Subject: Nesting routers for our rental fleet

We rent woodworking machines to kitchen and cabinet makers. We need a self-loading CNC nesting router: it takes a sheet from a stack, cuts and drills it, and pushes the parts off. It must change its own cutters and drill shelf holes on the usual 32 mm pitch. We would take 200 a year.

Sheets are up to 2,440 x 1,220 mm and 60 kg. Cutters with holders weigh up to 3 kg, and the cutting force reaches 500 N. The sheet's stops must stand 300 N each, the push-off 200 N and the table 1,500 N. We want parts true to 0.2 mm and rapid moves of at least 50 m/min.

Our machines run two shifts in MDF dust, with operators who change every month, and move to another hall several times a year. They go by fork truck: forks 120 x 40 mm, 1.8 m long, up to 1 m between centres, 2.8 t at most. In the hall the machine has 6 x 3 m of floor, all its movements included, and 2.8 m of height. An operator must be able to stop it from either end. We put up the fences.

It stands between our lift table, which holds the top sheet 990 mm above the floor, and our outfeed belt at 920 mm. We also supply the control cabinet and the vacuum pump (0.8 bar, 63 mm hose). Halls give 380 V three-phase with 19 kW, air at 6 bar, and dust extraction through a 140 mm hose at up to 3 kPa.

We can pay 45,000 euros a machine. You are a steel fabricator with a sheet metal shop and a portal mill that takes work up to 4.7 m long. There is no money for casting patterns or moulds.

---

## What one sheet asks of the machine

The sheet has to travel from the stack to the end of the table, be located, held, cut, drilled and swept off. The worst loads are 500 N at the cutter, a 60 kg sheet on the loader, and an emergency stop from full speed. My mass estimate is bed 1,500, table and deck 300, gantry 450, carriage 100 and head 90 kg: 2,440 kg in all, of which 640 kg moves along the bed.

## One long axis for three jobs

| Choice | Taken | Loses |
|---|---|---|
| Layout | moving gantry, 4.2 m bed | moving table: 2 x 2.44 = 4.9 m of bed, too long for the mill |
| Loading | suction cups on the gantry | separate loader: another 3.5 m axis to pay for |
| Long drive | rack each side | 40 mm ball screw, 3.9 m long: even clamped at both ends it whirls near 730 rpm, so 29 m/min at 40 mm lead |
| Bed | welded box tube | cast: needs patterns |
| Shelf holes | nine-drill bank | spindle alone: one stroke per hole |

The gantry travels 3,500 mm. The sheet needs 3,494 mm of this, from the stack's posts to the end stops. Two 125 mm cups lift its leading edge and drag it over rollers. At 0.8 bar a cup that seals on 110 mm pulls π/4 x 110² x 0.08 = 760 N, against its rated 30 kg (294 N). After cutting, a wiper under the same beam pushes the parts over a slotted plate at 941 mm, 21 mm above the belt.

## Force on each axis

| Axis | Needs | Has |
|---|---|---|
| Gantry | 500 N cut + 640 kg x 1 m/s² + 180 N sheet drag = 1.3 kN | 2 x 1.6 kN |
| Carriage | 500 N + 190 kg x 2 m/s² = 0.9 kN | 1.6 kN |
| Head | 910 N weight with a tool + 500 N = 1.4 kN | 2.3 kN |

One servo type, 5.4 N m, serves gantry and carriage. On the racks it drives through a 10:1 gearbox and a pinion that moves 200 mm a turn: 54 N m / 31.8 mm = 1.7 kN, less losses. At 3,000 rpm that gives 60 m/min. The head uses a 25 x 20 ball screw, which makes 50 m/min at 2,500 rpm; a lead of 10 mm would make 25. On it 5.4 N m would push 1,530 N, and 12 kg more head than estimated would use up what that has to spare. So the head's servo gives 8.3 N m (2π x 8.3 / 0.02 x 0.9 = 2.3 kN). It has a brake, because the head would otherwise sink without power. Size 25 rails guide all three axes, with four blocks each.

Peak thrust is 2 x 4.8 kN, so the gantry brakes at 9.6 / 0.64 = 15 m/s² and stops from 1 m/s in 33 mm. The limit switch trips within 10 mm past the range; the nearer buffer is 53 mm past it.

## A welded frame that can be made true

The side beams are 150 x 250 x 8 tube on three pairs of posts. With the carriage at one end, that side carries about 425 kg. Over the 1,685 mm between posts the beam sags FL³/48EI = 0.04 mm.

Welding pulls such a frame out of line. So the seats for rails and racks are welded on 20 mm thick, the bed is stress relieved, and the portal mill takes all of them to 15 mm in one setting. Each rail seat has a 3 mm shoulder to push its rail against.

The gantry's beam is 200 x 300 x 8 tube. A 500 N cut bends it 0.004 mm between the legs, so joints and blocks will decide stiffness. The leg screws have play: the beam is pushed against a setting bar on the near leg, squared, and then tightened.

## Tools on the head

A bought 9 kW spindle with an ISO 30 taper stands beside the drill bank. A 12 mm cutter at 500 N needs 500 x 0.006 = 3 N m; 9 kW at 24,000 rpm gives 3.6. Eight tools ride in a carousel on the far leg. The spindle reaches 1,020 mm from the middle, and the nearest tool stands at 1,010, so a change needs no gantry travel. The drill bank comes down on a fixed stop, which sets the drilling depth whatever the air pressure.

## Locating, holding, sweeping

Four pins along the near edge and two at the end rise 50 mm. A cylinder presses the sheet against the near pins with 480 N. If it lies crooked, one pin takes that less some 180 N of friction: the 300 N of the brief. At 83 mm lever the 20 mm rod sees 32 MPa.

Vacuum comes through four valves, one per table zone, and through a 12 mm MDF spoilboard skimmed on both faces. The wiper has slots, so it can follow the board as that is skimmed. The slotted plate follows too: it lies on six shims, 11 mm in all, which hold it 1 mm under a new board and come out as that gets thinner. Without them a new board would leave 11 mm between the plate and the wiper's rubber lip, and thin parts would stay lying there.

## Pieces and processes

| Family | Material | Process, and what it asks |
|---|---|---|
| Bed, legs, beam | S235 tube, bar, plate | sawn or laser cut, welded; spare stock on precise faces |
| Covers, ducts, hoods | DC01, mostly 2 mm | laser cut, folded; inside radius of one thickness |
| Carriage and head plates | 6061-T6 | milled from tooling plate; light, as they accelerate |
| Grid table | phenolic, 40 mm | routed |
| Deck wheels, wiper | acetal | turned; laser cut |
| Stop pins, cup stems | 11SMnPb30 | turned, zinc plated |

None of these needs a pattern or a mould. At 200 a year, drilling jigs pay; press tools would not.

Rails, racks, screw, servos, gearboxes, spindle, drill bank, cylinders, valves and energy chains are bought.

## Cables, dust and air

Three conduits enter a tray on the near side. One chain takes the cables to the gantry, a second to the carriage. Motor and encoder cables run unbroken from the cabinet plugs, which leaves fewer joints to fail when the machine moves hall. Dust hoses from both tool hoods and the sweeping duct meet in a manifold with three gates, so suction goes where the work is.

## Assembly and service

1. Weld, relieve and mill the bed; weld on the dust hopper; paint.
2. Fit stops, vacuum valves, table and deck.
3. Fit rails, racks, legs and beam; square the gantry, then hang pusher, loader and carousel on it.
4. Fit carriage, screw, head and tools.
5. Fit head box, manifold, chains, cables and covers; skim the spoilboard.

Each rack drive lifts out upwards whole: its pinion, 68 mm over the teeth, passes the 76 mm hole in its guard and the 111 mm pilot hole. At the near leg the air filter's bowls must come off first: they hang 51 mm above the servo, and the lift takes 76 mm. A hatch opens the head box with the manifold in place. A timed pump oils the size 25 blocks, pinions and ball nut; the drill slide's small blocks need a grease gun.

For a move, two M16 bolts lock gantry and carriage in the middle, as neither has a brake. At the outfeed end the gantry would shift the centre of mass by 640 x 1,817 / 2,440 = 477 mm, past the fork at 465, and the carriage would roll along the beam when the truck tilts its forks. One bolt drops through the near foot into the bed, the other through the carriage's shelf into the beam. At 0.3 g the gantry loads its bolt with 1,880 N at 76 mm: 143 N m, or 360 MPa, where class 8.8 yields at 640. At work the bolts stand across the near mouths of the two fork pockets and keep out forks from that side.

## Check against the brief

| Target | Verdict |
|---|---|
| Sheet size, 60 kg | size met; grip on porous MDF to be tested |
| Tools 3 kg, cutting 500 N | met by drives, and by spindle torque for cutters up to 2 x 3.6 / 500 = 14 mm; wider ones get less than 500 N: does that suit the buyer? Stiffness to be tested |
| Stop 300 N | met, 32 MPa in the rod, as long as each pin is screwed tight on its shoulder: its stud has a 6 mm neck |
| Push-off 200 N | met: 126 mm lever, all on one cylinder's two 16 mm rods, 31 MPa |
| Table 1,500 N | met: a 100 x 20 mm strip over 220 mm sees 12 MPa |
| 0.2 mm | to be tested |
| 32 mm pitch, air at 6 bar, 63 mm vacuum hose | met: nine drills 32 mm apart, cylinder forces worked out at 6 bar, a 63 mm stub on the vacuum header |
| 50 m/min | met: 60 along and across, 50 up and down |
| Stack at 990, belt at 920 mm | heights met: rollers at 989, slotted plate at 941 with a new spoilboard, and at 930 once all its shims are out; the belt must reach 580 mm in over the bed's end, at most 2 x 690 = 1,380 mm wide between the gantry's feet and 920 - 770 = 150 mm deep over the bed's beams: can the buyer's? |
| Two shifts in MDF dust, new operators every month | to be tested, also with people new to the machine |
| 6 x 3 x 2.8 m | met by the machine: about 5.1 x 2.5 x 2.53 m, movements included; the extraction hose on its top outlet has 0.27 m left to turn in, so its bend and hanger have to be worked out |
| Forks, 2.8 t | pockets fit, but only from the near side, where the tips end 65 mm in under the far sill; on the far side the beam's end, 1,230 mm out, keeps 1.8 m forks short of the near sill; 2.44 t estimated, to be weighed; its centre lies about 1,080 mm from the forks' heels, and the buyer must say what his truck lifts there |
| 19 kW | 14.75 kW of motors / 0.8 = 18.4 kW; to be measured. The buyer's vacuum pump is not in this: does it draw on the same 19 kW? |
| Extraction at 3 kPa | met at the hoods: a 200 mm wide roof of 2 mm sees 22 MPa; missed at the dust hopper, whose 100 mm port needs a second hose: a gated branch off the 140 mm hose must feed it, and the air left for sweeping be tested; the hose's way out through the bed's panels and a valve for the gate, as the bed's five are taken, have to be worked out |
| Stop from either end | met: a button at each end, one on the gantry |
| 45,000 euros | not costed; served by welded tube, racks, folded sheet and the shared loading axis |

Weak spots, all still open:

- With the carriage at one end, that side's drive stops 425 kg in about 44 mm, which with the switch's 10 makes 54 of the 53 there are; each millisecond of reaction adds 1 mm. So the gantry can hit its buffer: buffer and rail stop must be worked out for the speed left, as the switch is only reached when the controller has failed to stop the gantry within its range.
- A lock bolt that is taken from its fork pocket and laid aside lets the forks in while gantry or carriage is free. The forks must be kept out until the gantry is held: by a rod that can leave the pocket only by rising into the gantry's foot. Its way through sill and beam has to be worked out.
- Nothing bars the pockets' far mouths. With the gantry at an end, forks from the far side go in as far as the bolts, 727 - 655 = 72 mm in under the near sill, and can lift the machine while gantry and carriage are free. A plate must be welded over each far mouth; forks from the near side end 765 - 720 = 45 mm short of it.
- At 0.8 bar and friction of 0.3, parts under about 145 mm square won't hold against 500 N. They need a lighter last pass or tabs, if the buyer agrees. The vacuum left above the spoilboard must be measured: the less it is, the larger the parts that slip.

Four changes named above are not in the model that follows: the hopper's branch, the extraction hose's bend and hanger, the rod at the fork pocket and the plates over the pockets' far mouths. They hold up its release, and so do the run onto the buffers and the buyer's answers on belt, truck, pump, cutters and tabs.

design.py (build123d, millimetres) builds the pieces and their assembly, and ends with product, the parts list, where each made piece names the folder of its shop programs. Its other words: bodies: what moves as one, the first standing still; joins: how the copies of a body hold; joints: a tree, each at 0 in the pose drawn; stops: copies that meet at the end of a range; loops: pins that close a linkage; couples: gears, screws, belts and cables; cables: drawn only; order: each copy with the way it comes from, and how far; show: about six seconds of the product at work; carries: the load of its use; yearly: how many are made in a year; spec: the ratings, loads, sizes and flows of such a product; drives: what moves each axis; tools: tool points with their payload; tolerances: datums, sizes and fits that matter, by piece. Part 1 of 6:

FILE: design.py
"""Self-loading nesting router, 1325 class: welded bed, moving gantry, tool-changing spindle and drill bank.

Pieces are drawn about the datum of their link: the bed's centre on the floor, the middle between the gantry's legs, the middle of the carriage.
Heights count from the floor. Handed pieces take side: NEAR or FAR.
"""

import math
from contextlib import contextmanager
from functools import cache
from typing import NamedTuple

from build123d import *


X, Y, Z = Vector(1, 0, 0), Vector(0, 1, 0), Vector(0, 0, 1)
NEAR, FAR = -1, 1
SIDES = (NEAR, FAR)
CUT = Mode.SUBTRACT
SHEET, THICK_SHEET, LEAD_IN, INTERFERENCE = 2, 3, 0.5, 0.02

# Metric screws: pitch, clearance hole, counterbore; heads as diameter, height, key
PITCH = {3: 0.5, 4: 0.7, 5: 0.8, 6: 1, 8: 1.25, 10: 1.5, 12: 1.75, 16: 2}
ROD_PITCH, SOCKET_THREAD = 1.25, (16, 1.5)  # fine threads: rod ends to ISO 4395, and the panel socket
CLEARANCE = {3: 3.4, 4: 4.5, 5: 5.5, 6: 6.6, 8: 9, 10: 11, 12: 13.5}
COUNTERBORE = {4: 8.5, 5: 9.5, 6: 11, 8: 15}
PRESS_NUT = {4: (5.4, 8, 3.5), 5: (6.4, 9, 4), 6: (8.8, 11, 5)}  # the hole in the sheet, the nut's diameter and height
CAP, BUTTON, NYLON = "Cap screw", "Button screw", "Nylon screw"
STANDARD = {CAP: "ISO4762", BUTTON: "ISO7380", NYLON: "ISO4762"}
HEADS = {CAP: {3: (5.5, 3, 2.5), 4: (7, 4, 3), 5: (8.5, 5, 4), 6: (10, 6, 5), 8: (13, 8, 6), 10: (16, 10, 8), 12: (18, 12, 10)},
         BUTTON: {4: (7.6, 2.2, 2.5), 5: (9.5, 2.75, 3), 6: (10.5, 3.3, 4)}, NYLON: {6: (10, 6, 5)}}
DOWEL, SMALL_DOWEL = ("Dowel", 10, 30), ("Small dowel", 6, 20)
DOWEL_SLOT_L, DOWEL_SLOT_H = 16, 17  # for the second dowel of the spindle
SMALL_SLOT_L, SMALL_SLOT_H = 10, 10  # for the second dowel of the drill bank

# Profile rails: rail width, height, screw, hole, counterbore and its depth; block top, width, length, screw pitch, thread depth
Guide = NamedTuple("Guide", [(size, float) for size in "width height screw hole head sink top block_w block_l holes deep".split()])
GUIDE = Guide(23, 22, 6, 7, 11, 9, 40, 48, 84, 35, 8)  # size 25
SMALL_GUIDE = Guide(15, 15, 4, 4.5, 7.5, 5, 28, 34, 61, 26, 5)  # size 15
RAIL_PITCH, RAIL_CAP_H = 60, 2.5
SEAT_L, SEAT_W, SEAT_T = 2040, 60, 15  # the bed's seats are welded on in two lengths and milled as one
SHOULDER_H = 3  # the milled edge that each rail and rack is pushed against
RACK_W, RACK_H, RACK_PITCH, RACK_HOLE, RACK_SINK = 22, 24, 125, 8, 7  # module 2, drawn to its pitch line
RACK_SEAT_L, RACK_SEAT_W, RACK_SEAT_LIP = 1875, 40, 2
PINION_LEAD, MESH = 200, 32  # 30 teeth: mm a turn; from the pitch line to the pinion's axis
PINION_DROP, GUARD_BOX = 77, (160, 108, 59)  # from the gearbox's face to the rack's seat; the tray round the pinion
OIL_DRIP_Z, OIL_HOLE = RACK_H - PINION_DROP - 6, 8.5  # where the oil tube meets the pinion
GEAR_RATIO, GEAR_D, GEAR_ROUND, GEAR_L, GEAR_FLANGE = 10, 115, 76, 112, 14
GEAR_PILOT, GEAR_HOLES, GEAR_SHAFT, GEAR_REACH = 110, 92, 32, 65  # 115 flange, holes on a 130 circle
SERVO_W, SERVO_PILOT, SERVO_HOLES, SERVO_FLANGE, SERVO_SHAFT, SERVO_REACH = 130, 110, 102.5, 12, 22, 52  # 130 flange, holes on a 145 circle
SERVO_L, BRAKE_SERVO_L = 150, 265

# Bed
BED_END, BED_Y, BED_Z = 2100, 800, (520, 770)
SIDE_W, SIDE_WALL, CAP_T = 150, 8, 6
BED_IN, BED_TOP, BEAM_END = BED_Y - SIDE_W, BED_Z[1], BED_END - CAP_T
CROSS_X, CROSS_W, CROSS_H = (-1520, -1040, -480, 130, 740, 1250), 100, 150
POST_X, POST_L, POST_Y, FOOT_T, FOOT_IN = (-1935, 0, 1935), 250, (655, 775), 20, 575
POST_WALL, POST_END, LEVEL_AT = 6, POST_X[2] + POST_L / 2, (90, -610)
SILL_X, SILL_Z, SILL_WALL, TIE_W = (POST_L / 2, POST_X[2] - POST_L / 2), (105, 205), 5, 120
FORK_X, FORK_W, FORK_H = 465, 160, 60
LOCK_D, LOCK_L, LOCK_HOLE, LOCK_AT = 16, 180, 17.5, (-735, SILL_Z[0] - FORK_H / 2)  # two bolts: at work they bar the fork pockets, for a move they pin gantry and carriage
GANTRY_LOCK, CARRIAGE_LOCK = (112, -772), (75, 175)  # in shoe and shelf; bed and beam have their holes where these stand in the middle
EYE_X, EYE_Z, EARTH_AT = POST_END - POST_L, 76, (90, -POST_Y[0], 280)
PANEL_Z, PANEL_SCREW_Z, PANEL_LIP, STRIP_W = (125, 512), (165, 320, 475), 14, 72
RAIL_Z, RAIL_END, GUARD_Z, GUARD_LIP = 700, 2030, (738, 762), 35
GUARD_SLOT_L = 9  # the long rail guards are slotted under their screws' heads
RAIL_Y = BED_Y + SEAT_T
RACK_X, RACK_Y, RACK_Z = -125, 738, BED_TOP + SEAT_T
STOP_X, STOP_H, STOP_REACH, BUFFER_D, BUFFER_L = (2045, 2090), 66, 85, 25, 25
OVERRUN = 10  # from the end of a range to the middle of its limit dog; a stop from full speed then ends short of the buffer
TRAY_X, TRAY_Y, TRAY_Z = (-2045, 200), (-955, -786), (SILL_Z[0], 170)
TRAY_BRACKET_X, TRAY_COVER_X, TRAY_COVER_Z = (-1750, -1020, -235, 165), -67, (135, 215)
TRAY_FLOOR = TRAY_Z[0] + SHEET
TRAY_SEAM = -150  # the tray is butt welded from two lengths
GLAND_Y, GLAND_Z, CONDUIT_D = (-925, -870, -815), 160, 42
TRAY_DRAIN, TRAY_DRAIN_D = (112, -872), 40  # for the bed's own cables
VALVE_X, VALVE_Y, VALVE_Z = [520 + 285 * k for k in range(4)], -738, 302
VALVE_THREAD, VALVE_PITCH, VALVE_BORE, VALVE_L, VALVE_DEEP, VALVE_NECK = 41.91, 2.309, 32, 86, 18, 22  # G1 1/4
DISC_D, GAUGE_AT, GAUGE_D, GAUGE_CASE = 110, (1775, 410), 86, 62
INLET_X, INLET_D, TAPPING_X, VACUUM_SWITCH_X, VACUUM_SWITCH_THREAD = 1650, 63, 1560, 1480, (10, 1)

# Table
TABLE_L, TABLE_W, TABLE_X, TABLE_Z, SPOIL_T = 2440, 1220, 130, (890, 930), 12  # the router's largest sheet
ZONE_X = [TABLE_X + TABLE_L / 4 * (k - 1.5) for k in range(4)]
GRID, GRID_COUNT, GROOVE_W, GROOVE_H, PORT_D = 50, (11, 23), 6, 5, 34
PORTS = [(x + GRID / 2, -2.5 * GRID) for x in ZONE_X]
CHANNEL_W, CHANNEL_H, CHANNEL_L = 20, 20, GRID * (GRID_COUNT[1] - 2)  # leads the grooves to the port by 2 x 400 mm2
SPOIL_W = TABLE_W - 10  # leaves the sheet's edges free for pins and side pusher
BEARER_X, BEARER_W, EDGE_Y, BEARER_Y = (-1084, 1302), 80, 548, (-300, 0, 300)
BEARER_FACE, BEARER_WALL = EDGE_Y + BEARER_W / 2, 6
PIN_X, PIN_D, PIN_L, PIN_STROKE, PIN_GAP = (-760, 110, 953, 1200), 22, 42, 50, 0.5
PIN_Y = -TABLE_W / 2 - PIN_GAP - PIN_D / 2  # the pins' faces lie on the table's edges
END_PIN_X, END_PIN_Y = TABLE_X + TABLE_L / 2 + PIN_GAP + PIN_D / 2, 150
PIN_BRACKET_W, PIN_BRACKET_Z, PIN_BRACKET_LEG, PIN_BRACKET_T, PIN_REACH = 114, (795, 885), 60, 8, -PIN_Y - BEARER_FACE  # angle 90 x 60 x 8
PIN_CYLINDER, PIN_CYLINDER_L, PIN_HOLES, PIN_ROD, PIN_FACE = 47, 94, 32.5, 20, PIN_BRACKET_Z[1] - PIN_BRACKET_T
PIN_PAD_T = END_PIN_X - PIN_REACH - BEARER_X[1] - CAP_T
COMB_X, COMB_T, HOPPER_X, HOPPER_Y, HOPPER_Z, HOPPER_NECK = (1352, 1523), 20, (1392, 1502), 575, (735, 865), 80
COMB_Z, HOPPER_ARM_Y, HOPPER_ARM_Z = TABLE_Z[1] - COMB_T, 400, (830, 870)
COMB_SHIMS = 5 * [SHEET] + [1]  # they lift the comb to 1 under a new spoilboard, and come out as that is skimmed
COMB_FOOT = COMB_Z + sum(COMB_SHIMS)
DECK_X, DECK_Y, DECK_RIB_X, DECK_RIB = (-2080, -1092), 603, (-1980, -1300), (60, 40)
DECK_Z = TABLE_Z[0] + DECK_RIB[1] + SHEET
WHEEL_D, WHEEL_W, WHEEL_Z, AXLE_X = 54, 20, 962, [-1924 + 110 * k for k in range(7)]
WHEEL_TRAY_X, WHEEL_TRAY_Y, WHEEL_TRAY_W, WHEEL_TRAY_TOP = (-2000, -1192), 270, 420, 972
TRACKS = ((-165, AXLE_X[::2]), (0, AXLE_X[1::2]), (165, AXLE_X[::2]))  # each row's place across its tray, and its wheels
TRACK_W, TRACK_H = 38, 37
CASTOR_X, CASTOR_PITCH, CASTOR_COUNT, CASTOR_D, CASTOR_W = -2040, 250, 5, 40, 18
CASTOR_AXLE = WHEEL_Z + (WHEEL_D - CASTOR_D) / 2 - DECK_Z
STACK_Y, STACK_W, STACK_WALL, STACK_Z = 535, 50, 4, (310, 980)
STOP_BUTTON_AT = (BED_END, -BED_IN - SIDE_W / 2, 720)  # on the near outfeed corner, and turned about on the far loading corner

# Gantry
GANTRY_X, GANTRY_RANGE = -533, (-1150, 2350)
SHOE_X, SHOE_Z, SHOE_IN, CHEEK_T, CHEEK_Z = (-275, 215), (842, 862), 690, 24, 655
CHEEK_IN = RAIL_Y + GUIDE.top
CHEEK_OUT, SHOE_MID = CHEEK_IN + CHEEK_T, sum(SHOE_X) / 2
SHOE_BLOCK_X, DRIVE_X, DRIVE_Y = (-232, 107), -172, RACK_Y + MESH
CHEEK_NOTCH = (150, 750)  # the front stop runs in under the foot cover, and meets this edge
LEG_X, LEG_Y, LEG_TOP, FLANGE_T, FLANGE_X, FLANGE_Y = 90, (740, 860), 1206, 24, 95, (692, 908)
LEG_MID, LEG_JOINT = sum(LEG_Y) / 2, LEG_TOP + FLANGE_T
LEG_GUSSET_Y, LEG_EXIT_Y, LEG_EXIT_Z = (836, 844), 824, 925
CABLE_HOLE, BRANCH_HOLE = 60, 36
COVER_OUT, COVER_Z = 985, (585, 675, 808, 820)
HOLDER_Z, HOLDER_D, HOLDER_TOP, SETTER_Z, SETTER_SOCKET_Z = 1040, 146, 1142, 905, 1116
BEAM_X, BEAM_Z = 100, (LEG_JOINT + FLANGE_T, LEG_JOINT + FLANGE_T + 300)
BEAM_Y, BEAM_MID, CROSS_RAIL_L = 1155, 75, 2200  # the far end reaches out over the carousel
BEAM_TOP, CROSS_RAIL_Z = BEAM_Z[1], (1302, 1506)
CROSS_RACK_X, CROSS_RACK_Z = -5, BEAM_TOP + SEAT_T
BEAM_STOP_X, BEAM_STOP_Y, BEAM_STOP_TOP, BEAM_BUFFER_Z = (-26, 39), (BEAM_Y - 52, BEAM_Y - 7), 1648, 1636
CROSS_TRAY_Y, CROSS_TRAY_OUT, CROSS_TRAY_Z = (110, BEAM_MID + BEAM_Y), -190, BEAM_TOP + 2
BEAM_EXIT, BEAM_BRANCH, FAR_BRANCH = (-BEAM_X, -130, 1470), (-BEAM_X, -715, 1440), (-BEAM_X, 715, 1420)
HAND_HOLE, HAND_COVER, GANTRY_STOP_AT = 92, 130, (-BEAM_X, -850, 1415)
BEAM_EARTH_AT = (-BEAM_X, -670, 1290)
OILER_AT, AIR_UNIT_AT, GANTRY_VALVES_AT = (-BEAM_X, -950, 1500), (-BEAM_X, -790, 1295), (-BEAM_X, -560, 1460)
GANTRY_INPUTS_AT, FOOT_OIL_AT = (-BEAM_X, GANTRY_VALVES_AT[1], 1525), (-45, 790)
LOADER_Y, LOADER_X, LOADER_W, LOADER_Z, LOADER_TIP = 420, -563, 80, (1284, 1374), (-595, -525)
LOADER_STROKE = 215  # the stroke nuts are wound right out: the cups reach 5 below a new spoilboard
STEM_Z, CUP_D, CUP_H = (1194, 1250), 125, 42
DUCT_X, DUCT_W, DUCT_Y, DUCT_Z, DUCT_PORT_Y, ELBOW_R = -393, 154, 230, (1213, 1280, 1378), 150, 130
BIG_SPIGOT, SMALL_SPIGOT, VACUUM_SPIGOT, SPIGOT_L, CUFF_L = 140, 125, 38, 55, 30
PUSHER_X, PUSHER_Y, PUSHER_Z, PUSHER_RANGE = (145, 195), 735, (984, 1094), (-20, 80)
WIPER_T, WIPER_Y, WIPER_Z = 8, 660, 966
WIPER_SET, LIP_T, LIP_Z = 10, 4, (961, 982)  # slots let the wiper follow the board as it is skimmed; its lip presses on it by 1
SWEEP_Y, SWEEP_HALF, SWEEP_X, SWEEP_Z, SWEEP_PORT_Z = 310, 280, 110, (970, 1040, 1165), DUCT_Z[0] - ELBOW_R  # the mouths come to 8 over the board
LIFT_W, LIFT_T, LIFT_L, LIFT_PLATE, LIFT_PLATE_HOLES, LIFT_STROKE = 108, 48, 128, 12, 20, 100  # guided cylinders of the pushers and the spindle hood
LIFT_GUIDE_X, LIFT_GUIDE_L, LIFT_GUIDE_HOLE = 40, 175, 20  # their guide rods come out at the back, the pusher's into the legs' flanges
LIFT_Y, LIFT_Z = LEG_Y[0] - LIFT_T / 2, PUSHER_Z[0] + LIFT_PLATE + PUSHER_RANGE[1]
CAROUSEL_Y, CAROUSEL_Z, CAROUSEL_D, CAROUSEL_T, POCKETS, POCKET_R = 1140, 1075, 200, 12, 8, 130
CAROUSEL_ARM_Y, CAROUSEL_ARM_Z, CAROUSEL_FLANGE_T, CAROUSEL_PLATE_T = (762, 822), (871, 931), 8, 15
INDEXER_PILOT, INDEXER_D, INDEXER_DROP = 30, 80, 140  # its motor hangs under the plate, which leaves 156 below a stored tool's gauge line
SIDE_PUSHER_X, SIDE_PUSHER_REACH, SIDE_PUSHER_Z, SIDE_BRACKET_T = 249, TABLE_W / 2 - 4, CAROUSEL_ARM_Z[1] + 2 + LIFT_W / 2, 12

# Carriage
CARRIAGE_Y, CARRIAGE_RANGE = -150, (-600, 1050)
PLATE_T, PLATE_Y, PLATE_Z = 25, 215, (1262, 1870)
PLATE_BACK = BEAM_X + SEAT_T + GUIDE.top
PLATE_FRONT, CROSS_BLOCK_Y = PLATE_BACK + PLATE_T, 170
RISER_Y, RISER_W, RISER_H, LIFT_RAIL_L = 120, 40, 45, 600
SCREW_X = PLATE_FRONT + RISER_H  # the ball screw's axis, and the seat of the upright rails
CROSS_DRIVE_X, SHELF_T, SHELF_BACK = CROSS_RACK_X + MESH, 20, -45
SHELF_TOP = CROSS_RACK_Z + PINION_DROP
TOP_T, BOTTOM_T, END_PLATE_Y = 20, 15, 145
CARRIAGE_OIL_Z, DISTRIBUTOR, OIL_OUTLETS, OIL_NIPPLE = 1515, (58, 24, 18), (-11, 0, 11), 18
MOTOR_Z = PLATE_Z[1] + TOP_T
SCREW_D, SCREW_LEAD, JOURNAL, SCREW_TOP = 25, 20, 20, 1745
THRUST_D, THRUST_H, THRUST_CAP_T, STEADY_D, STEADY_H = 47, 28, 8, 42, 12  # two 7204, one 6004
STEADY_TOP, STEADY_SEAT = PLATE_Z[0] + 1, STEADY_D + 0.02  # the 6004 lies against the screw's shoulder, and slides in its seat
THRUST_TOP, THRUST_Y, THRUST_FRONT = SCREW_TOP + THRUST_H, 55, SCREW_X + 31
THRUST_Z = (THRUST_TOP - 0.1 - 50, THRUST_TOP - 0.1)
GUSSET_T, GUSSET_FOOT, GUSSET_BACK = 15, 1735, {NEAR: -167, FAR: -100}  # the far one is shorter, to clear the chain
BOX_X, BOX_Y, BOX_Z, BOX_LIP = (-234, 150), 230, (2031, 2235), 24
BOX_FLOOR = BOX_Z[0] + THICK_SHEET
LID_PLAY = 0.8  # between each end of the box and its lid
BOX_CONDUIT, GUSSET_CONDUIT, REGULATOR_AT = (-35, 2122), (-26, 1957), (50, -BOX_Y, 2149)
AIR_ELBOW_X, AIR_ELBOW_D = 40, 14  # the regulator's inlet and outlet: push-in elbows for 8 tube, which reach through the box's wall
BOX_OUTLETS = {"drill motor": (-195, 2180), "drill valves": (-195, 2130), "spindle": (150, 2150), "servo": (-120, 2075),
               "drill air": (-105, 2190), "oil": (-195, 2075), "switch": (100, 2100)}  # y and z
HATCH_X, HATCH_Z, HATCH_LAP = (-165, 105), (2075, 2195), 26
BOX_INLET, LID_AIR_HOLES = (-145, -85), ((-150, 130), (60, 130))
BOARD_AT, BOARD_L, BOARD_W, BOARD_T, BOARD_HOLES, BOARD_POST = (60, 90), 130, 90, 1.6, (120, 80), 10
BOARD_PLUGS = {"supply": (-55, 15), "valves": (0, -34), "carriage": (15, 34), "head": (45, 34)}
BOX_VALVES_AT, BOX_TERMINALS_AT = (60, -40, BOX_FLOOR), (-195, 70, BOX_FLOOR)
MANIFOLD_X, MANIFOLD_Y, MANIFOLD_TOP, TEE_X, TEE_Y = -442, 85, 2378, (556, 726), 235
MANIFOLD_FLOOR = BOX_Z[1] + SHEET
OUTLET_X, OUTLET_FOOT, OUTLET_NECK, OUTLET_Y, OUTLET_TOP = 10, 150, 84, 78, 2475
GATES, GATE_STROKE, GATE_T = ((-355, 0), (sum(TEE_X) / 2, -140), (sum(TEE_X) / 2, 140)), 75, 12

# Head
HEAD_RANGE, SLIDE_Z, SLIDE_BLOCK_Z = (-218, 42), (1305, 1825), (1570, 1780)
SLIDE_BACK = SCREW_X + GUIDE.top
SLIDE_FRONT = SLIDE_BACK + PLATE_T
HEAD_OIL_Z = 1665
NUT_Z, NUT_D, NUT_FLANGE, NUT_HOLES = (1590, 1640), 40, 12, 36  # nut of the 25 x 20 screw
SPINDLE_Y, SPINDLE_W, SPINDLE_DEEP, SPINDLE_Z, NOSE_D, NOSE_Z, TIP_Z = 120, 142, 150, (1410, 1780), 100, 1228, 1150
SPINDLE_BACK = SLIDE_FRONT + PLATE_T
SPINDLE_X, SPINDLE_FRONT = SPINDLE_BACK + SPINDLE_DEEP / 2, SPINDLE_BACK + SPINDLE_DEEP
DRILL_Y, DRILL_RAIL_Y, DRILL_RAIL_Z, DRILL_RAIL_L, DRILL_BLOCK_Z, DRILL_STROKE = -140, 55, 1580, 420, (1520, 1740), 100
DRILL_PLATE_T, DRILL_PLATE_W, DRILL_PLATE_Z, LUG_T = 15, 170, (1400, 1780), 15
DRILL_STOP_Z = (DRILL_PLATE_Z[1] - DRILL_STROKE - 30, DRILL_PLATE_Z[1] - DRILL_STROKE)
DRILL_BACK = SLIDE_FRONT + SMALL_GUIDE.top
DRILL_FRONT, DRILL_ROD_X, DRILL_MOTOR_X, DRILL_CASE_TOP = DRILL_BACK + DRILL_PLATE_T, 310, 396, 1446
DRILL_PITCH, DRILL_CORNER = 32, (355, DRILL_Y - 64)  # system 32
DRILLS = [(DRILL_CORNER[0] + DRILL_PITCH * max(k, 0), DRILL_CORNER[1] - DRILL_PITCH * min(k, 0)) for k in range(-4, 5)]
DRIVEN_DRILL, DRILL_GEAR_Z, DRILL_GEAR_D, MOTOR_GEAR_D = 2, (1400, 1415), DRILL_PITCH, 50  # gears at their pitch circles
QUILL_D, QUILL_STROKE, QUILL_PISTON, QUILL_SQUARE = 20, 50, (28, 12), 10
HOOD_X, HOOD_W, HOOD_Z, HOOD_NOSE, HOOD_PORT_X, BRUSH_Z = (308, 572), 200, (1206, 1304), 678, 596, (1140, 1222)
WEDGE_X, WEDGE_W, WEDGE_TOP, HOOD_LIFT = 506, 160, 1412, LIFT_STROKE
VALVE_COVER_X, VALVE_COVER_W, VALVE_COVER_Z = (470, 518), 110, (1622, 1797)

# Air cylinders: body diameter and length, nose thread and length, rod, rod thread, nose to the rod's shoulder
Ram = NamedTuple("Ram", [(size, float) for size in "d length nose nose_l rod thread reach".split()])
LOADER_RAM = Ram(48, 338, 30, 24, 16, 12, LOADER_Z[0] + THICK_SHEET - STEM_Z[1])
DRILL_RAM = Ram(44, 306, 30, 24, 16, 12, SLIDE_Z[1] - DRILL_PLATE_Z[1])
GATE_RAM = Ram(27, 148, 22, 18, 12, 10, MANIFOLD_TOP - MANIFOLD_FLOOR - GATE_STROKE - GATE_T)
NOSE_PITCH, RAM_CONE = 1.5, 22
REED_W, REED_L, END_LOCK = 6, 24, (22, 12)  # the cylinders' switches, and the latch that holds a rod in when the air fails

# Energy chains: link height and width, links that lie before the last pin, and the place of the first pin
Chain = NamedTuple("Chain", [("height", float), ("width", float), ("links", int), ("start", tuple)])
LINK_PITCH, LINK_EAR, LINK_BEND, LINK_BAR, LINK_FOOT, LINK_HOLES, CHAIN_R = 100, 26, 40, 5, 8, (26, 66), 190
BED_CHAIN = Chain(76, 110, 26, (0, -CHEEK_IN - CHEEK_T / 2, TRAY_FLOOR + LINK_FOOT + 38))
BEAM_CHAIN = Chain(64, 72, 16, (BOX_INLET[0], 150, CROSS_TRAY_Z + SHEET + LINK_FOOT + 32))
BED_CHAIN_END, BEAM_CHAIN_END = -162, 100  # last pins, on the gantry and on the carriage
DUMP_VALVE_AT = (85, -812, TRAY_FLOOR)
BED_VALVES_AT, BED_INPUTS_AT = ((CROSS_X[3] + CROSS_W / 2, y, 690) for y in (-450, -270))
BED_SENSOR, CROSS_SENSOR, HEAD_SENSOR = (170, -775), (70, -150), (SLIDE_BACK + PLATE_T / 2, 82)  # home switches
BED_LIMIT, CROSS_LIMIT = (140, -755), (50, 150)  # limit switches, each with a dog at both ends


# ---------------------------------------------------------------- Screw patterns
# Cap screws are of class 12.9. Every screw without a lock nut goes in with medium thread locker.

class Screws(NamedTuple):
    """Screws of one size: the way that their shanks point, and the spots on which their heads bear."""

    kind: str
    d: int
    length: int
    way: Vector
    spots: list

    @property
    def name(self):
        return f"{self.kind} M{self.d}x{self.length}"

    def on(self, side):
        """As drawn for the near side, or mirrored to the far side."""
        return self._replace(way=Vector(self.way.X, -side * self.way.Y, self.way.Z), spots=[(x, -side * y, z) for x, y, z in self.spots])

    def moved(self, *places):
        way = (Location((0, 0, 0), places[0].orientation) * Pos(self.way)).position
        return self._replace(way=way, spots=[tuple((place * Pos(spot)).position) for place in places for spot in self.spots])


def dowels(size, way, starts):
    """Dowels that run from each start along way."""
    return Screws(*size, way, starts)


def spots(xs, ys, zs):
    xs, ys, zs = ([v] if isinstance(v, (int, float)) else v for v in (xs, ys, zs))
    return [(x, y, z) for x in xs for y in ys for z in zs]


def pair(half, *centres):
    return [centre + way * half for centre in centres or [0] for way in (-1, 1)]


def row(count, pitch, centre=0):
    return [centre + pitch * (k - (count - 1) / 2) for k in range(count)]


def at(origin, up=Z, along=None):
    """The place of a piece whose z points up, and whose x points along."""
    return Plane(origin, x_dir=along or (Y if abs(up.X) > 0.9 else X), z_dir=up).location


def turned(x=0):
    return Pos(2 * x, 0, 0) * Rot(0, 0, 180)


def rail_screws(guide, length, screw):
    return Screws(CAP, guide.screw, screw, -Z, spots(row(round(length / RAIL_PITCH), RAIL_PITCH), 0, guide.height - guide.sink))


def rack_screws(length):
    return Screws(CAP, 6, 30, -Z, spots(row(length // RACK_PITCH, RACK_PITCH), RACK_W - RACK_HOLE, RACK_H - RACK_SINK))


def link_screws(chain, length=20):
    return Screws(BUTTON, 5, length, -Z, spots(LINK_HOLES, 0, LINK_BAR - chain.height / 2))


# Places of bought units
BED_RAIL = {side: at((0, side * RAIL_Y, RAIL_Z), side * Y) for side in SIDES}
BED_RACK = {NEAR: Pos(RACK_X, -RACK_Y, RACK_Z), FAR: Pos(RACK_X, RACK_Y, RACK_Z) * turned()}
CROSS_RAILS = [at((BEAM_X + SEAT_T, BEAM_MID, z), X) for z in CROSS_RAIL_Z]
CROSS_RACK = Pos(CROSS_RACK_X, BEAM_MID, CROSS_RACK_Z) * Rot(0, 0, 90)
LIFT_RAILS = [at((SCREW_X, y, sum(PLATE_Z) / 2), X, Z) for y in pair(RISER_Y)]
DRILL_RAILS = [at((SLIDE_FRONT, y, DRILL_RAIL_Z), X, Z) for y in pair(DRILL_RAIL_Y, DRILL_Y)]
BED_DRIVE = {side: Pos(DRIVE_X, side * DRIVE_Y, SHOE_Z[1]) * Rot(0, 0, 90 + 90 * side) for side in SIDES}
CROSS_DRIVE = Pos(CROSS_DRIVE_X, 0, SHELF_TOP) * Rot(0, 0, -90)
HEAD_DRIVE = Pos(SCREW_X, 0, MOTOR_Z)
BED_CHAIN_FOOT, BEAM_CHAIN_FOOT = at(BED_CHAIN.start, Z, -X), at(BEAM_CHAIN.start, Z, Y)
BED_CHAIN_HEAD = at((BED_CHAIN_END, BED_CHAIN.start[1], CHEEK_Z - LINK_FOOT - BED_CHAIN.height / 2), -Z, X)
BEAM_CHAIN_HEAD = at((BEAM_CHAIN.start[0], BEAM_CHAIN_END, BOX_Z[0] - LINK_FOOT - BEAM_CHAIN.height / 2), -Z, -Y)
PUSHER_LIFT = {side: Pos(0, side * LIFT_Y, LIFT_Z) * Rot(0, 0, 90 + 90 * side) for side in SIDES}
HOOD_LIFTER = Pos(SPINDLE_FRONT + LIFT_T / 2, SPINDLE_Y, HOOD_Z[1] + LIFT_PLATE + HOOD_LIFT) * Rot(0, 0, -90)
SIDE_PUSHER = at((SIDE_PUSHER_X, SIDE_PUSHER_REACH + LIFT_STROKE + LIFT_PLATE, SIDE_PUSHER_Z), Y, Z)
OILER, AIR_UNIT, GANTRY_VALVES, GANTRY_INPUTS = (at(spot, -X, -Y) for spot in (OILER_AT, AIR_UNIT_AT, GANTRY_VALVES_AT, GANTRY_INPUTS_AT))
HAND_HOLES = [at(spot, -X) for spot in (BEAM_BRANCH, BEAM_EXIT, FAR_BRANCH)]
BEAM_STOPS = {NEAR: Pos(0, BEAM_MID, 0), FAR: Pos(0, BEAM_MID, 0) * turned(sum(BEAM_STOP_X) / 2)}
BED_VALVES, BED_INPUTS, DUMP_VALVE, REGULATOR = at(BED_VALVES_AT, X), at(BED_INPUTS_AT, X), Pos(DUMP_VALVE_AT), at(REGULATOR_AT, -Y)
BED_STOPS, GANTRY_STOP = [at(STOP_BUTTON_AT, X), turned() * at(STOP_BUTTON_AT, X)], at(GANTRY_STOP_AT, -X, Z)
FOOT_OIL = {side: at((FOOT_OIL_AT[0], side * CHEEK_IN, FOOT_OIL_AT[1]), -side * Y) for side in SIDES}
CARRIAGE_OIL, HEAD_OIL = at((PLATE_BACK + PLATE_T / 2, -PLATE_Y, CARRIAGE_OIL_Z), -Y, Z), at((SLIDE_BACK + PLATE_T / 2, PLATE_Y, HEAD_OIL_Z), Y, Z)
SIDE_PINS, END_PINS = [Pos(x, PIN_Y, 0) for x in PIN_X], [Pos(END_PIN_X, y, 0) * Rot(0, 0, 90) for y in pair(END_PIN_Y)]
PIN_BRACKET = Pos(0, PIN_REACH, PIN_BRACKET_Z[1]) * Rot(180, 0, 0)
CASTORS = [Pos(CASTOR_X, y, DECK_Z) for y in row(CASTOR_COUNT, CASTOR_PITCH)]
GAUGE = at((GAUGE_AT[0], -POST_Y[1] - SHEET, GAUGE_AT[1]), -Y)
BED_EARTH, BEAM_EARTH = at(EARTH_AT, Y, -Z), at(BEAM_EARTH_AT, -X, Z)
INDEXER = Pos(SPINDLE_X, CAROUSEL_Y, CAROUSEL_ARM_Z[1] + CAROUSEL_PLATE_T)
FORKS = [Pos(SPINDLE_X, CAROUSEL_Y, CAROUSEL_Z + CAROUSEL_T) * Rot(0, 0, 360 / POCKETS * k) * Pos(POCKET_R, 0, 0) for k in range(POCKETS)]

# On bought units, in their own frames
GEAR_SCREWS = Screws(CAP, 8, 30, -Z, spots(pair(GEAR_HOLES / 2), pair(GEAR_HOLES / 2), GEAR_FLANGE))
ADAPTER_SCREWS = Screws(CAP, 6, 30, -Z, spots(pair(30), pair(30), GEAR_ROUND + 22))
PINION_GUARD_SCREWS = Screws(BUTTON, 5, 10, Z, spots(pair(66), 0, -SHELF_T - SHEET))
LUG_SHEET = 1.5
EARTH_SCREW = Screws(CAP, 6, 10, -Z, [(0, 0, LUG_SHEET)])
SERVO_SCREWS = Screws(CAP, 8, 25, -Z, spots(pair(SERVO_HOLES / 2), pair(SERVO_HOLES / 2), SERVO_FLANGE))
HUB_D, HUB_SCREW_Z = 50, 91  # the slit collar that takes a servo's shaft
HUB_SCREW = Screws(CAP, 5, 16, Y, [(17.5, -6, 0)])
EAR_T = 6  # the lugs of terminal blocks, valve islands and air units
TERMINAL_SCREWS = Screws(CAP, 4, 14, -Z, spots(0, pair(68), EAR_T))
ISLAND_SCREWS = Screws(CAP, 5, 14, -Z, spots(pair(66), 0, EAR_T))
WALL_UNIT_SCREWS = Screws(CAP, 6, 14, -Z, spots(pair(48), 0, EAR_T))
REGULATOR_SCREWS = Screws(CAP, 4, 14, -Z, spots(pair(14), -32, EAR_T))
BUTTON_BOX_SCREWS = Screws(CAP, 4, 14, -Z, spots(pair(42), 0, EAR_T))
DISTRIBUTOR_SCREWS = Screws(CAP, 4, 30, -Z, spots(pair(22), 0, DISTRIBUTOR[2]))
HAND_COVER_SCREWS = Screws(BUTTON, 5, 10, -Z, spots(pair(52), pair(52), THICK_SHEET))
CASTOR_SCREWS = Screws(BUTTON, 5, 10, -Z, spots(0, pair(24), SHEET))
GAUGE_SCREWS = Screws(BUTTON, 4, 8, -Z, [(37 * math.sin(math.radians(a)), 37 * math.cos(math.radians(a)), 3) for a in (0, 120, 240)])
PORT_SCREWS = Screws(CAP, 5, 20, Z, spots(pair(25), pair(25), -8))
INDEXER_SCREWS = Screws(CAP, 6, 25, -Z, spots(pair(54), pair(54), 12))
LIFT_SCREWS = Screws(CAP, 6, 60, -Y, spots(pair(22), LIFT_T / 2, pair(45, LIFT_L / 2)))
FORK_SCREWS = Screws(CAP, 5, 20, -Z, spots(-42, pair(12), 10))

# Bed
PANEL_OUT = POST_Y[1] + SHEET
PANEL_SCREWS = Screws(BUTTON, 5, 8, Y, spots(pair(POST_END - 30), -PANEL_OUT, PANEL_SCREW_Z))
STRIP_SCREWS = Screws(BUTTON, 5, 10, Y, spots(pair(16), -PANEL_OUT - SHEET, PANEL_SCREW_Z))
END_PANEL_SCREWS = Screws(BUTTON, 5, 8, -X, spots(POST_END + SHEET, pair(sum(POST_Y) / 2), PANEL_SCREW_Z))
RAIL_GUARD_SCREWS = Screws(BUTTON, 5, 10, Y, spots(row(11, 395), -BED_Y - SHEET, 752))
RACK_GUARD_SCREWS = Screws(BUTTON, 5, 10, -Z, spots(row(8, RACK_SEAT_L / 4, RACK_X), -676, BED_TOP + SHEET))
STOP_SCREWS = Screws(CAP, 8, 80, Y, spots(pair(12, sum(STOP_X) / 2), -BED_Y - STOP_REACH + 15, pair(22, RAIL_Z)))
BED_DOG = Screws(CAP, 8, 10, -Z, [(GANTRY_X + GANTRY_RANGE[0] + BED_SENSOR[0], BED_SENSOR[1], BED_TOP)])  # its head trips the home switch
BED_LIMIT_DOGS = BED_DOG._replace(spots=[(GANTRY_X + end + way * OVERRUN + BED_LIMIT[0], BED_LIMIT[1], BED_TOP) for end, way in zip(GANTRY_RANGE, SIDES)])
TRAY_SCREWS = Screws(BUTTON, 6, 10, -Z, spots(TRAY_BRACKET_X, (-938, -802), TRAY_FLOOR))
TRAY_COVER_SCREWS = Screws(BUTTON, 5, 8, Y, spots((TRAY_COVER_X + 18, TRAY_X[1] - 18), TRAY_Y[0] - SHEET, 157))
TABLE_ROWS = (*pair(11 * GRID), *BEARER_Y)
TABLE_SCREWS = Screws(CAP, 6, 35, -Z, spots(pair(3 * GRID, *ZONE_X), TABLE_ROWS, TABLE_Z[1] - 13))  # heads bedded in sealant
SPOIL_SCREWS = Screws(NYLON, 6, 16, -Z, spots(pair(5 * GRID, *ZONE_X), TABLE_ROWS, TABLE_Z[1] + 4))  # of nylon, so that they harm no cutter
PIN_BRACKET_SCREWS = Screws(CAP, 6, 16, Y, spots(pair(44), PIN_REACH - PIN_BRACKET_T, (810, 858)))
END_BRACKET_SCREWS = Screws(CAP, 6, 45, -Y, [(x, PIN_REACH + PIN_PAD_T + CAP_T, z) for x, _, z in PIN_BRACKET_SCREWS.spots])
PIN_CYLINDER_SCREWS = Screws(BUTTON, 6, 20, -Z, spots(pair(PIN_HOLES / 2), pair(PIN_HOLES / 2), PIN_BRACKET_Z[1]))
SPARE_PIN_HOLES = Screws(CAP, 6, 10, Y, spots((34, 1070, 1118), -BEARER_FACE, (805, 850)))
COMB_SCREWS = Screws(CAP, 5, 30, -Z, spots(pair(35, sum(HOPPER_X) / 2), pair(HOPPER_Y + 18), COMB_FOOT + COMB_T - 8))
TRACK_SCREWS = Screws(BUTTON, 5, 10, -Z, spots(DECK_RIB_X, 0, DECK_Z + SHEET))
TRACK_Y = [y + across for y in pair(WHEEL_TRAY_Y) for across, _ in TRACKS]
WHEELS = [(x, y + across, WHEEL_Z) for y in pair(WHEEL_TRAY_Y) for across, xs in TRACKS for x in xs]
AXLES = Screws(CAP, 6, 50, Y, [(x, y - TRACK_W / 2, z) for x, y, z in WHEELS])
WHEEL_TRAY_SCREWS = Screws(BUTTON, 5, 50, -Z, spots(DECK_RIB_X, pair(82), WHEEL_TRAY_TOP))
STACK_SCREWS = Screws(CAP, 8, 16, X, spots(-BEAM_END - STACK_WALL, 0, (570, 720)))

# Gantry
SHOE_BLOCK_SCREWS = Screws(CAP, 6, 30, Y, spots(pair(GUIDE.holes / 2, *SHOE_BLOCK_X), -CHEEK_OUT, pair(GUIDE.holes / 2, RAIL_Z)))
BLOCK_EDGE = (GUIDE.block_w + DOWEL[1]) / 2  # from a rail's middle to the dowel that its block lies against
CHEEK_DOWELS = dowels(DOWEL, Y, spots(SHOE_BLOCK_X, -CHEEK_IN - 20, RAIL_Z + BLOCK_EDGE))  # they bear the gantry's weight
COVER_SCREWS = Screws(BUTTON, 6, 10, Y, spots(pair(215, SHOE_MID), -CHEEK_OUT - SHEET, 833))
LEG_SCREWS = Screws(CAP, 12, 45, Z, spots(pair(68), pair(80, -LEG_MID), LEG_TOP))
SETTING_T = 8
SETTING_SCREWS = Screws(CAP, 8, 16, Y, spots(row(3, 73), -FLANGE_Y[1] - SETTING_T, LEG_TOP + FLANGE_T / 2))
HOLDER_SCREWS = Screws(BUTTON, 5, 10, Y, [*spots(pair(36), -LEG_Y[1] - THICK_SHEET, HOLDER_TOP - 12), *spots(pair(60), -LEG_Y[1] - THICK_SHEET, HOLDER_Z + 42)])
SPARE_HOLES = Screws(CAP, 8, 10, Y, spots(pair(63), -LEG_Y[1], (876, 941)))
BEAM_STOP_SCREWS = Screws(CAP, 8, 80, -Z, spots(pair(21, sum(BEAM_STOP_X) / 2), pair(12, -sum(BEAM_STOP_Y) / 2), BEAM_TOP + 70))
CROSS_DOG = Screws(CAP, 8, 10, -Z, [(CROSS_SENSOR[0], CARRIAGE_Y + CARRIAGE_RANGE[0] + CROSS_SENSOR[1], BEAM_TOP)])
CROSS_LIMIT_DOGS = CROSS_DOG._replace(spots=[(CROSS_LIMIT[0], CARRIAGE_Y + end + way * OVERRUN + CROSS_LIMIT[1], BEAM_TOP) for end, way in zip(CARRIAGE_RANGE, SIDES)])
CROSS_TRAY_SCREWS = Screws(BUTTON, 6, 10, X, spots(-BEAM_X - SHEET, row(5, 250, sum(CROSS_TRAY_Y) / 2), 1515))
ARM_FLANGE_T = 6
ARM_SCREWS = Screws(CAP, 8, 16, X, spots(-BEAM_X - ARM_FLANGE_T, pair(54), pair(35, sum(LOADER_Z) / 2)))
ARM_T = 12
PUSHER_ARM_SCREWS = Screws(CAP, 8, 20, Z, spots(pair(LIFT_PLATE_HOLES), -LIFT_Y, PUSHER_Z[0] - ARM_T))
WIPER_SCREWS = Screws(BUTTON, 5, 14, -X, spots(PUSHER_X[1] + WIPER_T, row(5, 310), (1010, 1068)))
LIP_SCREWS = Screws(BUTTON, 4, 14, X, spots(PUSHER_X[1] - LIP_T - SHEET, row(9, 160), (WIPER_Z + LIP_Z[1]) / 2))
SWEEP_SCREWS = Screws(BUTTON, 5, 8, X, spots(PUSHER_X[0] - SHEET, pair(SWEEP_HALF + 15), (1008, 1030)))
CAROUSEL_ARM_SCREWS = Screws(CAP, 8, 16, -X, spots(LEG_X + CAROUSEL_FLANGE_T, pair(18, sum(CAROUSEL_ARM_Y) / 2), (955, 990)))
CAROUSEL_SCREWS = Screws(CAP, 6, 20, -Z, spots(pair(20, SPINDLE_X), pair(20, CAROUSEL_Y), CAROUSEL_Z + CAROUSEL_T))

# Carriage
CROSS_BLOCK_SCREWS = Screws(CAP, 6, 25, -X, spots(PLATE_FRONT - 7, pair(GUIDE.holes / 2, *pair(CROSS_BLOCK_Y)), pair(GUIDE.holes / 2, *CROSS_RAIL_Z)))
LIFT_RAIL_SCREWS = rail_screws(GUIDE, LIFT_RAIL_L, 70).moved(*LIFT_RAILS)
CROSS_DOWELS = dowels(DOWEL, -X, spots(PLATE_BACK + 20, pair(CROSS_BLOCK_Y), CROSS_RAIL_Z[1] + BLOCK_EDGE))
RISER_DOWELS = dowels(DOWEL, -X, spots(PLATE_FRONT + 15, pair(RISER_Y), pair(4 * RAIL_PITCH, sum(PLATE_Z) / 2)))
SHELF_SCREWS = Screws(CAP, 8, 30, -X, spots(PLATE_FRONT - 9, (*pair(60), *pair(180)), SHELF_TOP - SHELF_T / 2))
END_PLATE_HOLES = [*((PLATE_BACK + PLATE_T / 2, y) for y in pair(82)), *((SCREW_X - RISER_H / 2, y) for y in pair(RISER_Y))]
TOP_SCREWS = Screws(CAP, 8, 35, -Z, [(x, y, MOTOR_Z) for x, y in END_PLATE_HOLES])
BOTTOM_SCREWS = Screws(CAP, 8, 30, Z, [(x, y, PLATE_Z[0] - BOTTOM_T) for x, y in END_PLATE_HOLES])
THRUST_SCREWS = Screws(CAP, 8, 80, -X, spots(PLATE_FRONT + 67, pair(42), pair(12, sum(THRUST_Z) / 2)))
COUPLING_GUARD_SCREWS = Screws(BUTTON, 5, 10, -X, spots(THRUST_FRONT + SHEET, pair(27), THRUST_Z[0] + 10))
THRUST_CAP_SCREWS = Screws(CAP, 5, 20, -Z, spots(pair(24, SCREW_X), pair(24), THRUST_TOP + THRUST_CAP_T))
GUSSET_SCREWS = Screws(CAP, 6, 30, -X, spots(PLATE_FRONT - 7, pair(PLATE_Y - GUSSET_T / 2), row(3, 50, 1802)))
BOX_SCREWS = Screws(CAP, 6, 16, -Z, spots((-80, 0, 80), pair(PLATE_Y - GUSSET_T / 2), BOX_FLOOR))
LID_SCREWS = Screws(BUTTON, 5, 10, -Z, spots(row(3, 160, sum(BOX_X) / 2), pair(BOX_Y - BOX_LIP + 7), BOX_Z[1]))
HATCH_SCREWS = Screws(BUTTON, 5, 10, -Y, spots((HATCH_X[0] - 14, HATCH_X[1] + 14), BOX_Y + SHEET, (HATCH_Z[0] + 10, HATCH_Z[1] - 10)))
MANIFOLD_CAPS = [Pos(MANIFOLD_X, 0, 0), *[Pos(sum(TEE_X) / 2, side * TEE_Y, 0) * Rot(0, 0, -90 * side) for side in SIDES]]
MANIFOLD_CAP_SCREWS = Screws(BUTTON, 5, 8, -Z, spots(15, pair(55), MANIFOLD_TOP))
BOARD_SCREWS = Screws(CAP, 3, 8, -Z, spots(pair(BOARD_HOLES[0] / 2, BOARD_AT[0]), pair(BOARD_HOLES[1] / 2, BOARD_AT[1]), BOX_FLOOR + BOARD_POST + BOARD_T))
MANIFOLD_SCREWS = Screws(CAP, 6, 10, -Z, spots(pair(160, sum(BOX_X) / 2), pair(MANIFOLD_Y + 16), MANIFOLD_FLOOR))

# Head
SLIDE_BLOCK_SCREWS = Screws(CAP, 6, 25, -X, spots(SLIDE_FRONT - 7, pair(GUIDE.holes / 2, *pair(RISER_Y)), pair(GUIDE.holes / 2, *SLIDE_BLOCK_Z)))
NUT_SCREWS = Screws(CAP, 6, 25, -Z, spots(pair(NUT_HOLES / 2, SCREW_X), pair(NUT_HOLES / 2), NUT_Z[1] + NUT_FLANGE))
NUT_BLOCK_SCREWS = Screws(CAP, 8, 30, -X, spots(SLIDE_FRONT - 9, pair(32), pair(13, sum(NUT_Z) / 2)))
SPINDLE_PLATE_SCREWS = Screws(CAP, 8, 30, -X, spots(SPINDLE_BACK - 9, pair(82, SPINDLE_Y), (1425, 1520, 1720)))
SPINDLE_SCREWS = Screws(CAP, 8, 30, X, spots(SLIDE_FRONT + 9, pair(45, SPINDLE_Y), row(3, 140, sum(SPINDLE_Z) / 2)))
DRILL_RAIL_SCREWS = rail_screws(SMALL_GUIDE, DRILL_RAIL_L, 20).moved(*DRILL_RAILS)
DRILL_BLOCK_SCREWS = Screws(CAP, 4, 14, -X, spots(DRILL_FRONT - 5, pair(SMALL_GUIDE.holes / 2, *pair(DRILL_RAIL_Y, DRILL_Y)), pair(SMALL_GUIDE.holes / 2, *DRILL_BLOCK_Z)))
DRILL_BANK_SCREWS = Screws(CAP, 8, 25, -X, spots(DRILL_FRONT + 12, pair(70, DRILL_Y), (1480, 1680)))
LUG_SCREWS = Screws(CAP, 6, 30, -Z, spots(DRILL_BACK + DRILL_PLATE_T / 2, pair(20, DRILL_Y), DRILL_PLATE_Z[1] + LUG_T))
DRILL_STOP_SCREWS = Screws(CAP, 8, 30, -X, spots(SLIDE_FRONT + 16, pair(12.5, DRILL_Y), sum(DRILL_STOP_Z) / 2))
RAM_PLATE_SCREWS = Screws(CAP, 8, 30, -Z, spots(SLIDE_BACK + PLATE_T / 2, pair(28, DRILL_Y), SLIDE_Z[1] + LUG_T))
SPINDLE_HOOD_SCREWS = Screws(CAP, 8, 12, Z, spots(SPINDLE_FRONT + LIFT_T / 2, pair(LIFT_PLATE_HOLES, SPINDLE_Y), HOOD_Z[1] - SHEET))
DRILL_HOOD_SCREWS = Screws(CAP, 6, 12, Z, spots((395, 480), (DRILL_Y - 25, DRILL_Y + 65), HOOD_Z[1] - SHEET))
BRUSH_SCREWS = Screws(BUTTON, 4, 8, Y, spots(pair(90, sum(HOOD_X) / 2), -HOOD_W / 2, HOOD_Z[0] + 8))
VALVE_COVER_SCREWS = Screws(BUTTON, 4, 8, -X, spots(VALVE_COVER_X[1], DRILL_Y, pair(65, sum(VALVE_COVER_Z) / 2)))

# Dowels keep spindle and drills square and in their places
SLIDE_DOWELS = dowels(DOWEL, -X, spots(SLIDE_BACK + 20, RISER_Y + BLOCK_EDGE, SLIDE_BLOCK_Z))
SPINDLE_PLATE_DOWELS = dowels(DOWEL, -X, spots(SLIDE_FRONT + 15, SPINDLE_Y + 80, (1470, 1670)))
SPINDLE_DOWELS = dowels(DOWEL, X, spots(SPINDLE_BACK - 15, SPINDLE_Y, pair(140, sum(SPINDLE_Z) / 2)))
DRILL_RAIL_DOWELS = dowels(SMALL_DOWEL, -X, spots(SLIDE_FRONT + SHOULDER_H, pair(DRILL_RAIL_Y, DRILL_Y + (SMALL_GUIDE.width + SMALL_DOWEL[1]) / 2), pair(150, DRILL_RAIL_Z)))
DRILL_BLOCK_DOWELS = dowels(SMALL_DOWEL, -X, spots(DRILL_FRONT - 1, DRILL_Y + DRILL_RAIL_Y + (SMALL_GUIDE.block_w + SMALL_DOWEL[1]) / 2, DRILL_BLOCK_Z))
DRILL_BANK_DOWELS = dowels(SMALL_DOWEL, X, spots(DRILL_FRONT - 8, pair(70, DRILL_Y), 1600))


# ---------------------------------------------------------------- Features, used inside BuildPart

def block(xs, ys, zs, mode=Mode.ADD):
    with Locations([tuple(sum(span) / 2 for span in (xs, ys, zs))]):
        Box(*(abs(b - a) for a, b in (xs, ys, zs)), mode=mode)


def rounds(centres, way, d, length, mode=Mode.ADD):
    """Round bosses or holes that run from each centre along way."""
    with Locations([at(centre, way) for centre in centres]):
        Cylinder(d / 2, length, align=(Align.CENTER, Align.CENTER, Align.MIN), mode=mode)


def drill(centres, way, d, depth):
    rounds(centres, way, d, depth, CUT)


def draw(axis, sketch, span, mode=Mode.ADD):
    """Extrudes a sketch over span along the axis; it is drawn in y and z for X, in x and z for Y, in x and y for Z."""
    plane = Plane.YZ if axis is X else Plane.XZ if axis is Y else Plane.XY
    extrude((Pos(axis * min(span)) * (plane * sketch)).faces(), max(span) - min(span), dir=axis, mode=mode)


def corner_at(sketch, point):
    return sketch.vertices().sort_by_distance((*point, 0))[0]


def outline(*corners):
    """A polygon; a third number rounds that corner."""
    with BuildSketch(mode=Mode.PRIVATE) as sketch:
        Polygon(*[corner[:2] for corner in corners], align=None)
        for corner in corners:
            if len(corner) > 2:
                fillet(corner_at(sketch, corner[:2]), corner[2])
    return sketch.sketch


def oblong(across, up, radius):
    with BuildSketch(mode=Mode.PRIVATE) as sketch:
        with Locations((sum(across) / 2, sum(up) / 2)):
            RectangleRounded(abs(across[1] - across[0]), abs(up[1] - up[0]), radius)
    return sketch.sketch


def hollow(across, up, wall):
    """The section of a cold-formed box tube."""
    with BuildSketch(mode=Mode.PRIVATE) as sketch:
        with Locations((sum(across) / 2, sum(up) / 2)):
            w, h = abs(across[1] - across[0]), abs(up[1] - up[0])
            RectangleRounded(w, h, 1.5 * wall)
            RectangleRounded(w - 2 * wall, h - 2 * wall, 0.5 * wall, mode=CUT)
    return sketch.sketch


def folded(t, *path):
    """The section of a sheet that lies left of the path; each bend has an inside radius of one thickness."""
    ways = [(Vector(b) - Vector(a)).normalized() for a, b in zip(path, path[1:])]
    face, back = [], []
    for point, before, after in zip(path, [ways[0], *ways], [*ways, ways[-1]]):
        left = Z.cross(before + after) * (t / (1 + before.dot(after)))
        turn = before.cross(after).Z
        radii = [(), ()] if abs(turn) < 1e-6 else [(2 * t,), (t,)] if turn > 0 else [(t,), (2 * t,)]
        face.append((*point, *radii[0]))
        back.append((point[0] + left.X, point[1] + left.Y, *radii[1]))
    return outline(*face, *back[::-1])


def hexagon(flats):
    with BuildSketch(mode=Mode.PRIVATE) as sketch:
        RegularPolygon(flats / 2, 6, major_radius=False)
    return sketch.sketch


def spin(*profile, mode=Mode.ADD):
    """Revolves (radius, z) corners about Z."""
    revolve((Plane.XZ * outline(*profile)).faces(), Axis.Z, mode=mode)


def clearance(*sets):
    for screws in sets:
        drill([Vector(spot) - screws.way * 0.001 for spot in screws.spots], screws.way, CLEARANCE[screws.d], screws.length + 2)


def counterbore(*sets):
    for screws in sets:
        clearance(screws)
        drill(screws.spots, -screws.way, COUNTERBORE[screws.d], 40)


def nut_holes(*sets):
    for screws in sets:
        drill(screws.spots, screws.way, PRESS_NUT[screws.d][0], screws.length)


def ream(*sets):
    for pins in sets:
        drill([Vector(spot) - pins.way * pins.length for spot in pins.spots], pins.way, pins.d, 3 * pins.length)


def tap_through(*sets, past=6):
    for screws in sets:
        drill(screws.spots, screws.way, screws.d, screws.length + past)

def tap_blind(*sets, fine=None):
    """The thread runs two pitches past the screw's tip, the drill two more, and ends in its point."""
    for screws in sets:
        r, pitch = screws.d / 2, fine or PITCH[screws.d]
        core, thread, hole = r - pitch / 2, screws.length + 2 * pitch, screws.length + 4 * pitch
        tool = Solid.revolve((Plane.XZ * outline((0, 0), (r, 0), (r, thread), (core, thread), (core, hole), (0, hole + 0.6 * core))).face(), 360, Axis.Z)
        with Locations([at(spot, screws.way) for spot in screws.spots]):
            add(tool, mode=CUT)


def seat(mouth, way, d, depth):
    """A bore that takes a bearing or a pilot, with its lead-in."""
    r = d / 2
    tool = Solid.revolve((Plane.XZ * outline((0, 0), (r + LEAD_IN, 0), (r, LEAD_IN), (r, depth), (0, depth))).face(), 360, Axis.Z)
    with Locations(at(mouth, way)):
        add(tool, mode=CUT)


def vent(spot, way):
    """Lets the air out of a tube that is welded shut"""
    drill([spot], way, 7, 10)


# ---------------------------------------------------------------- Bed frame

def side_beam(side):
    with BuildPart() as beam:
        draw(X, hollow((side * BED_IN, side * BED_Y), BED_Z, SIDE_WALL), pair(BEAM_END))
        tap_through(RAIL_GUARD_SCREWS.on(side), RACK_GUARD_SCREWS.on(side))
        tap_through(STOP_SCREWS.on(side), STOP_SCREWS.on(-side).moved(turned()))
        if side == NEAR:
            tap_through(BED_DOG, BED_LIMIT_DOGS)
            drill([(*GANTRY_LOCK, BED_TOP)], -Z, LOCK_HOLE, SIDE_WALL)
    return beam.part


def make_near_side_beam():
    return side_beam(NEAR)


def make_far_side_beam():
    return side_beam(FAR)


def make_side_beam_cap():
    with BuildPart() as cap:
        draw(X, oblong(pair(SIDE_W / 2), BED_Z, 1.5 * SIDE_WALL), pair(CAP_T / 2))
        tap_through(BUTTON_BOX_SCREWS.moved(at((CAP_T / 2, 0, STOP_BUTTON_AT[2]), X)))  # a stop button can go on any corner
    return cap.part


def make_end_beam():
    """Drawn at the right end; both ends are drilled for the stack posts."""
    with BuildPart() as beam:
        draw(Y, hollow((BEAM_END - SIDE_W, BEAM_END), BED_Z, SIDE_WALL), pair(BED_IN))
        tap_through(STACK_SCREWS.moved(*[turned() * Pos(0, y, 0) for y in pair(STACK_Y)]))
    return beam.part


def make_cross_member():
    with BuildPart() as member:
        draw(Y, hollow(pair(CROSS_W / 2), (BED_TOP - CROSS_H, BED_TOP), 6), pair(BED_IN))
        tap_through(ISLAND_SCREWS.moved(BED_VALVES, BED_INPUTS).moved(Pos(-CROSS_X[3], 0, 0)))
    return member.part


def make_corner_post():
    """Drilled alike on both ends, to stand at any corner."""
    with BuildPart() as post:
        draw(Z, hollow(pair(POST_L / 2), (-POST_Y[1], -POST_Y[0]), POST_WALL), (FOOT_T, BED_Z[0]))
        for place in (Pos(-POST_X[2], 0, 0), Pos(POST_X[2], 0, 0)):
            tap_through(PANEL_SCREWS.moved(place))
        for place in (Pos(-POST_X[2], 0, 0), Pos(POST_X[2], 0, 0) * turned()):
            tap_through(END_PANEL_SCREWS.moved(place))
        for way in (-1, 1):
            drill([(way * POST_L / 2, -sum(POST_Y) / 2, EYE_Z)], -way * X, CLEARANCE[12], 10)  # for a lashing eye
    return post.part


def make_middle_post():
    with BuildPart() as post:
        draw(Z, hollow(pair(POST_L / 2), (-POST_Y[1], -POST_Y[0]), POST_WALL), (FOOT_T, BED_Z[0]))
        tap_through(STRIP_SCREWS, EARTH_SCREW.moved(BED_EARTH))
    return post.part


def make_foot_plate():
    with BuildPart() as plate:
        draw(Z, oblong(pair(POST_L / 2), (-POST_Y[1], -FOOT_IN), 9), (0, FOOT_T))
        drill([(*LEVEL_AT, 0)], Z, 16, FOOT_T)  # M16 levelling bolt
    return plate.part


def make_sill():
    with BuildPart() as sill:
        draw(X, hollow(pair((POST_Y[1] - POST_Y[0]) / 2), SILL_Z, SILL_WALL), SILL_X)
        vent((sum(SILL_X) / 2, 0, SILL_Z[0]), Z)
    return sill.part


def make_vacuum_header():
    """The sill under the valves is the vacuum header"""
    with BuildPart() as header:
        draw(X, hollow((-POST_Y[1], -POST_Y[0]), SILL_Z, SILL_WALL), SILL_X)
        drill(spots(VALVE_X, VALVE_Y, SILL_Z[1]), -Z, VALVE_BORE, 10)
        drill([(INLET_X, -POST_Y[0], sum(SILL_Z) / 2)], -Y, INLET_D - 2 * THICK_SHEET, 10)
        drill([(TAPPING_X, -sum(POST_Y) / 2, SILL_Z[1])], -Z, 6, 10)  # M6, for the gauge's fitting
        drill([(VACUUM_SWITCH_X, -sum(POST_Y) / 2, SILL_Z[1])], -Z, VACUUM_SWITCH_THREAD[0], 10)
    return header.part


def make_header_cap():
    """Welded airtight into each end of the header, which is leak tested before it goes into the bed"""
    with BuildPart() as cap:
        draw(X, oblong((SILL_WALL - POST_Y[1], -SILL_WALL - POST_Y[0]), (SILL_Z[0] + SILL_WALL, SILL_Z[1] - SILL_WALL), SILL_WALL / 2), pair(CAP_T / 2))
    return cap.part
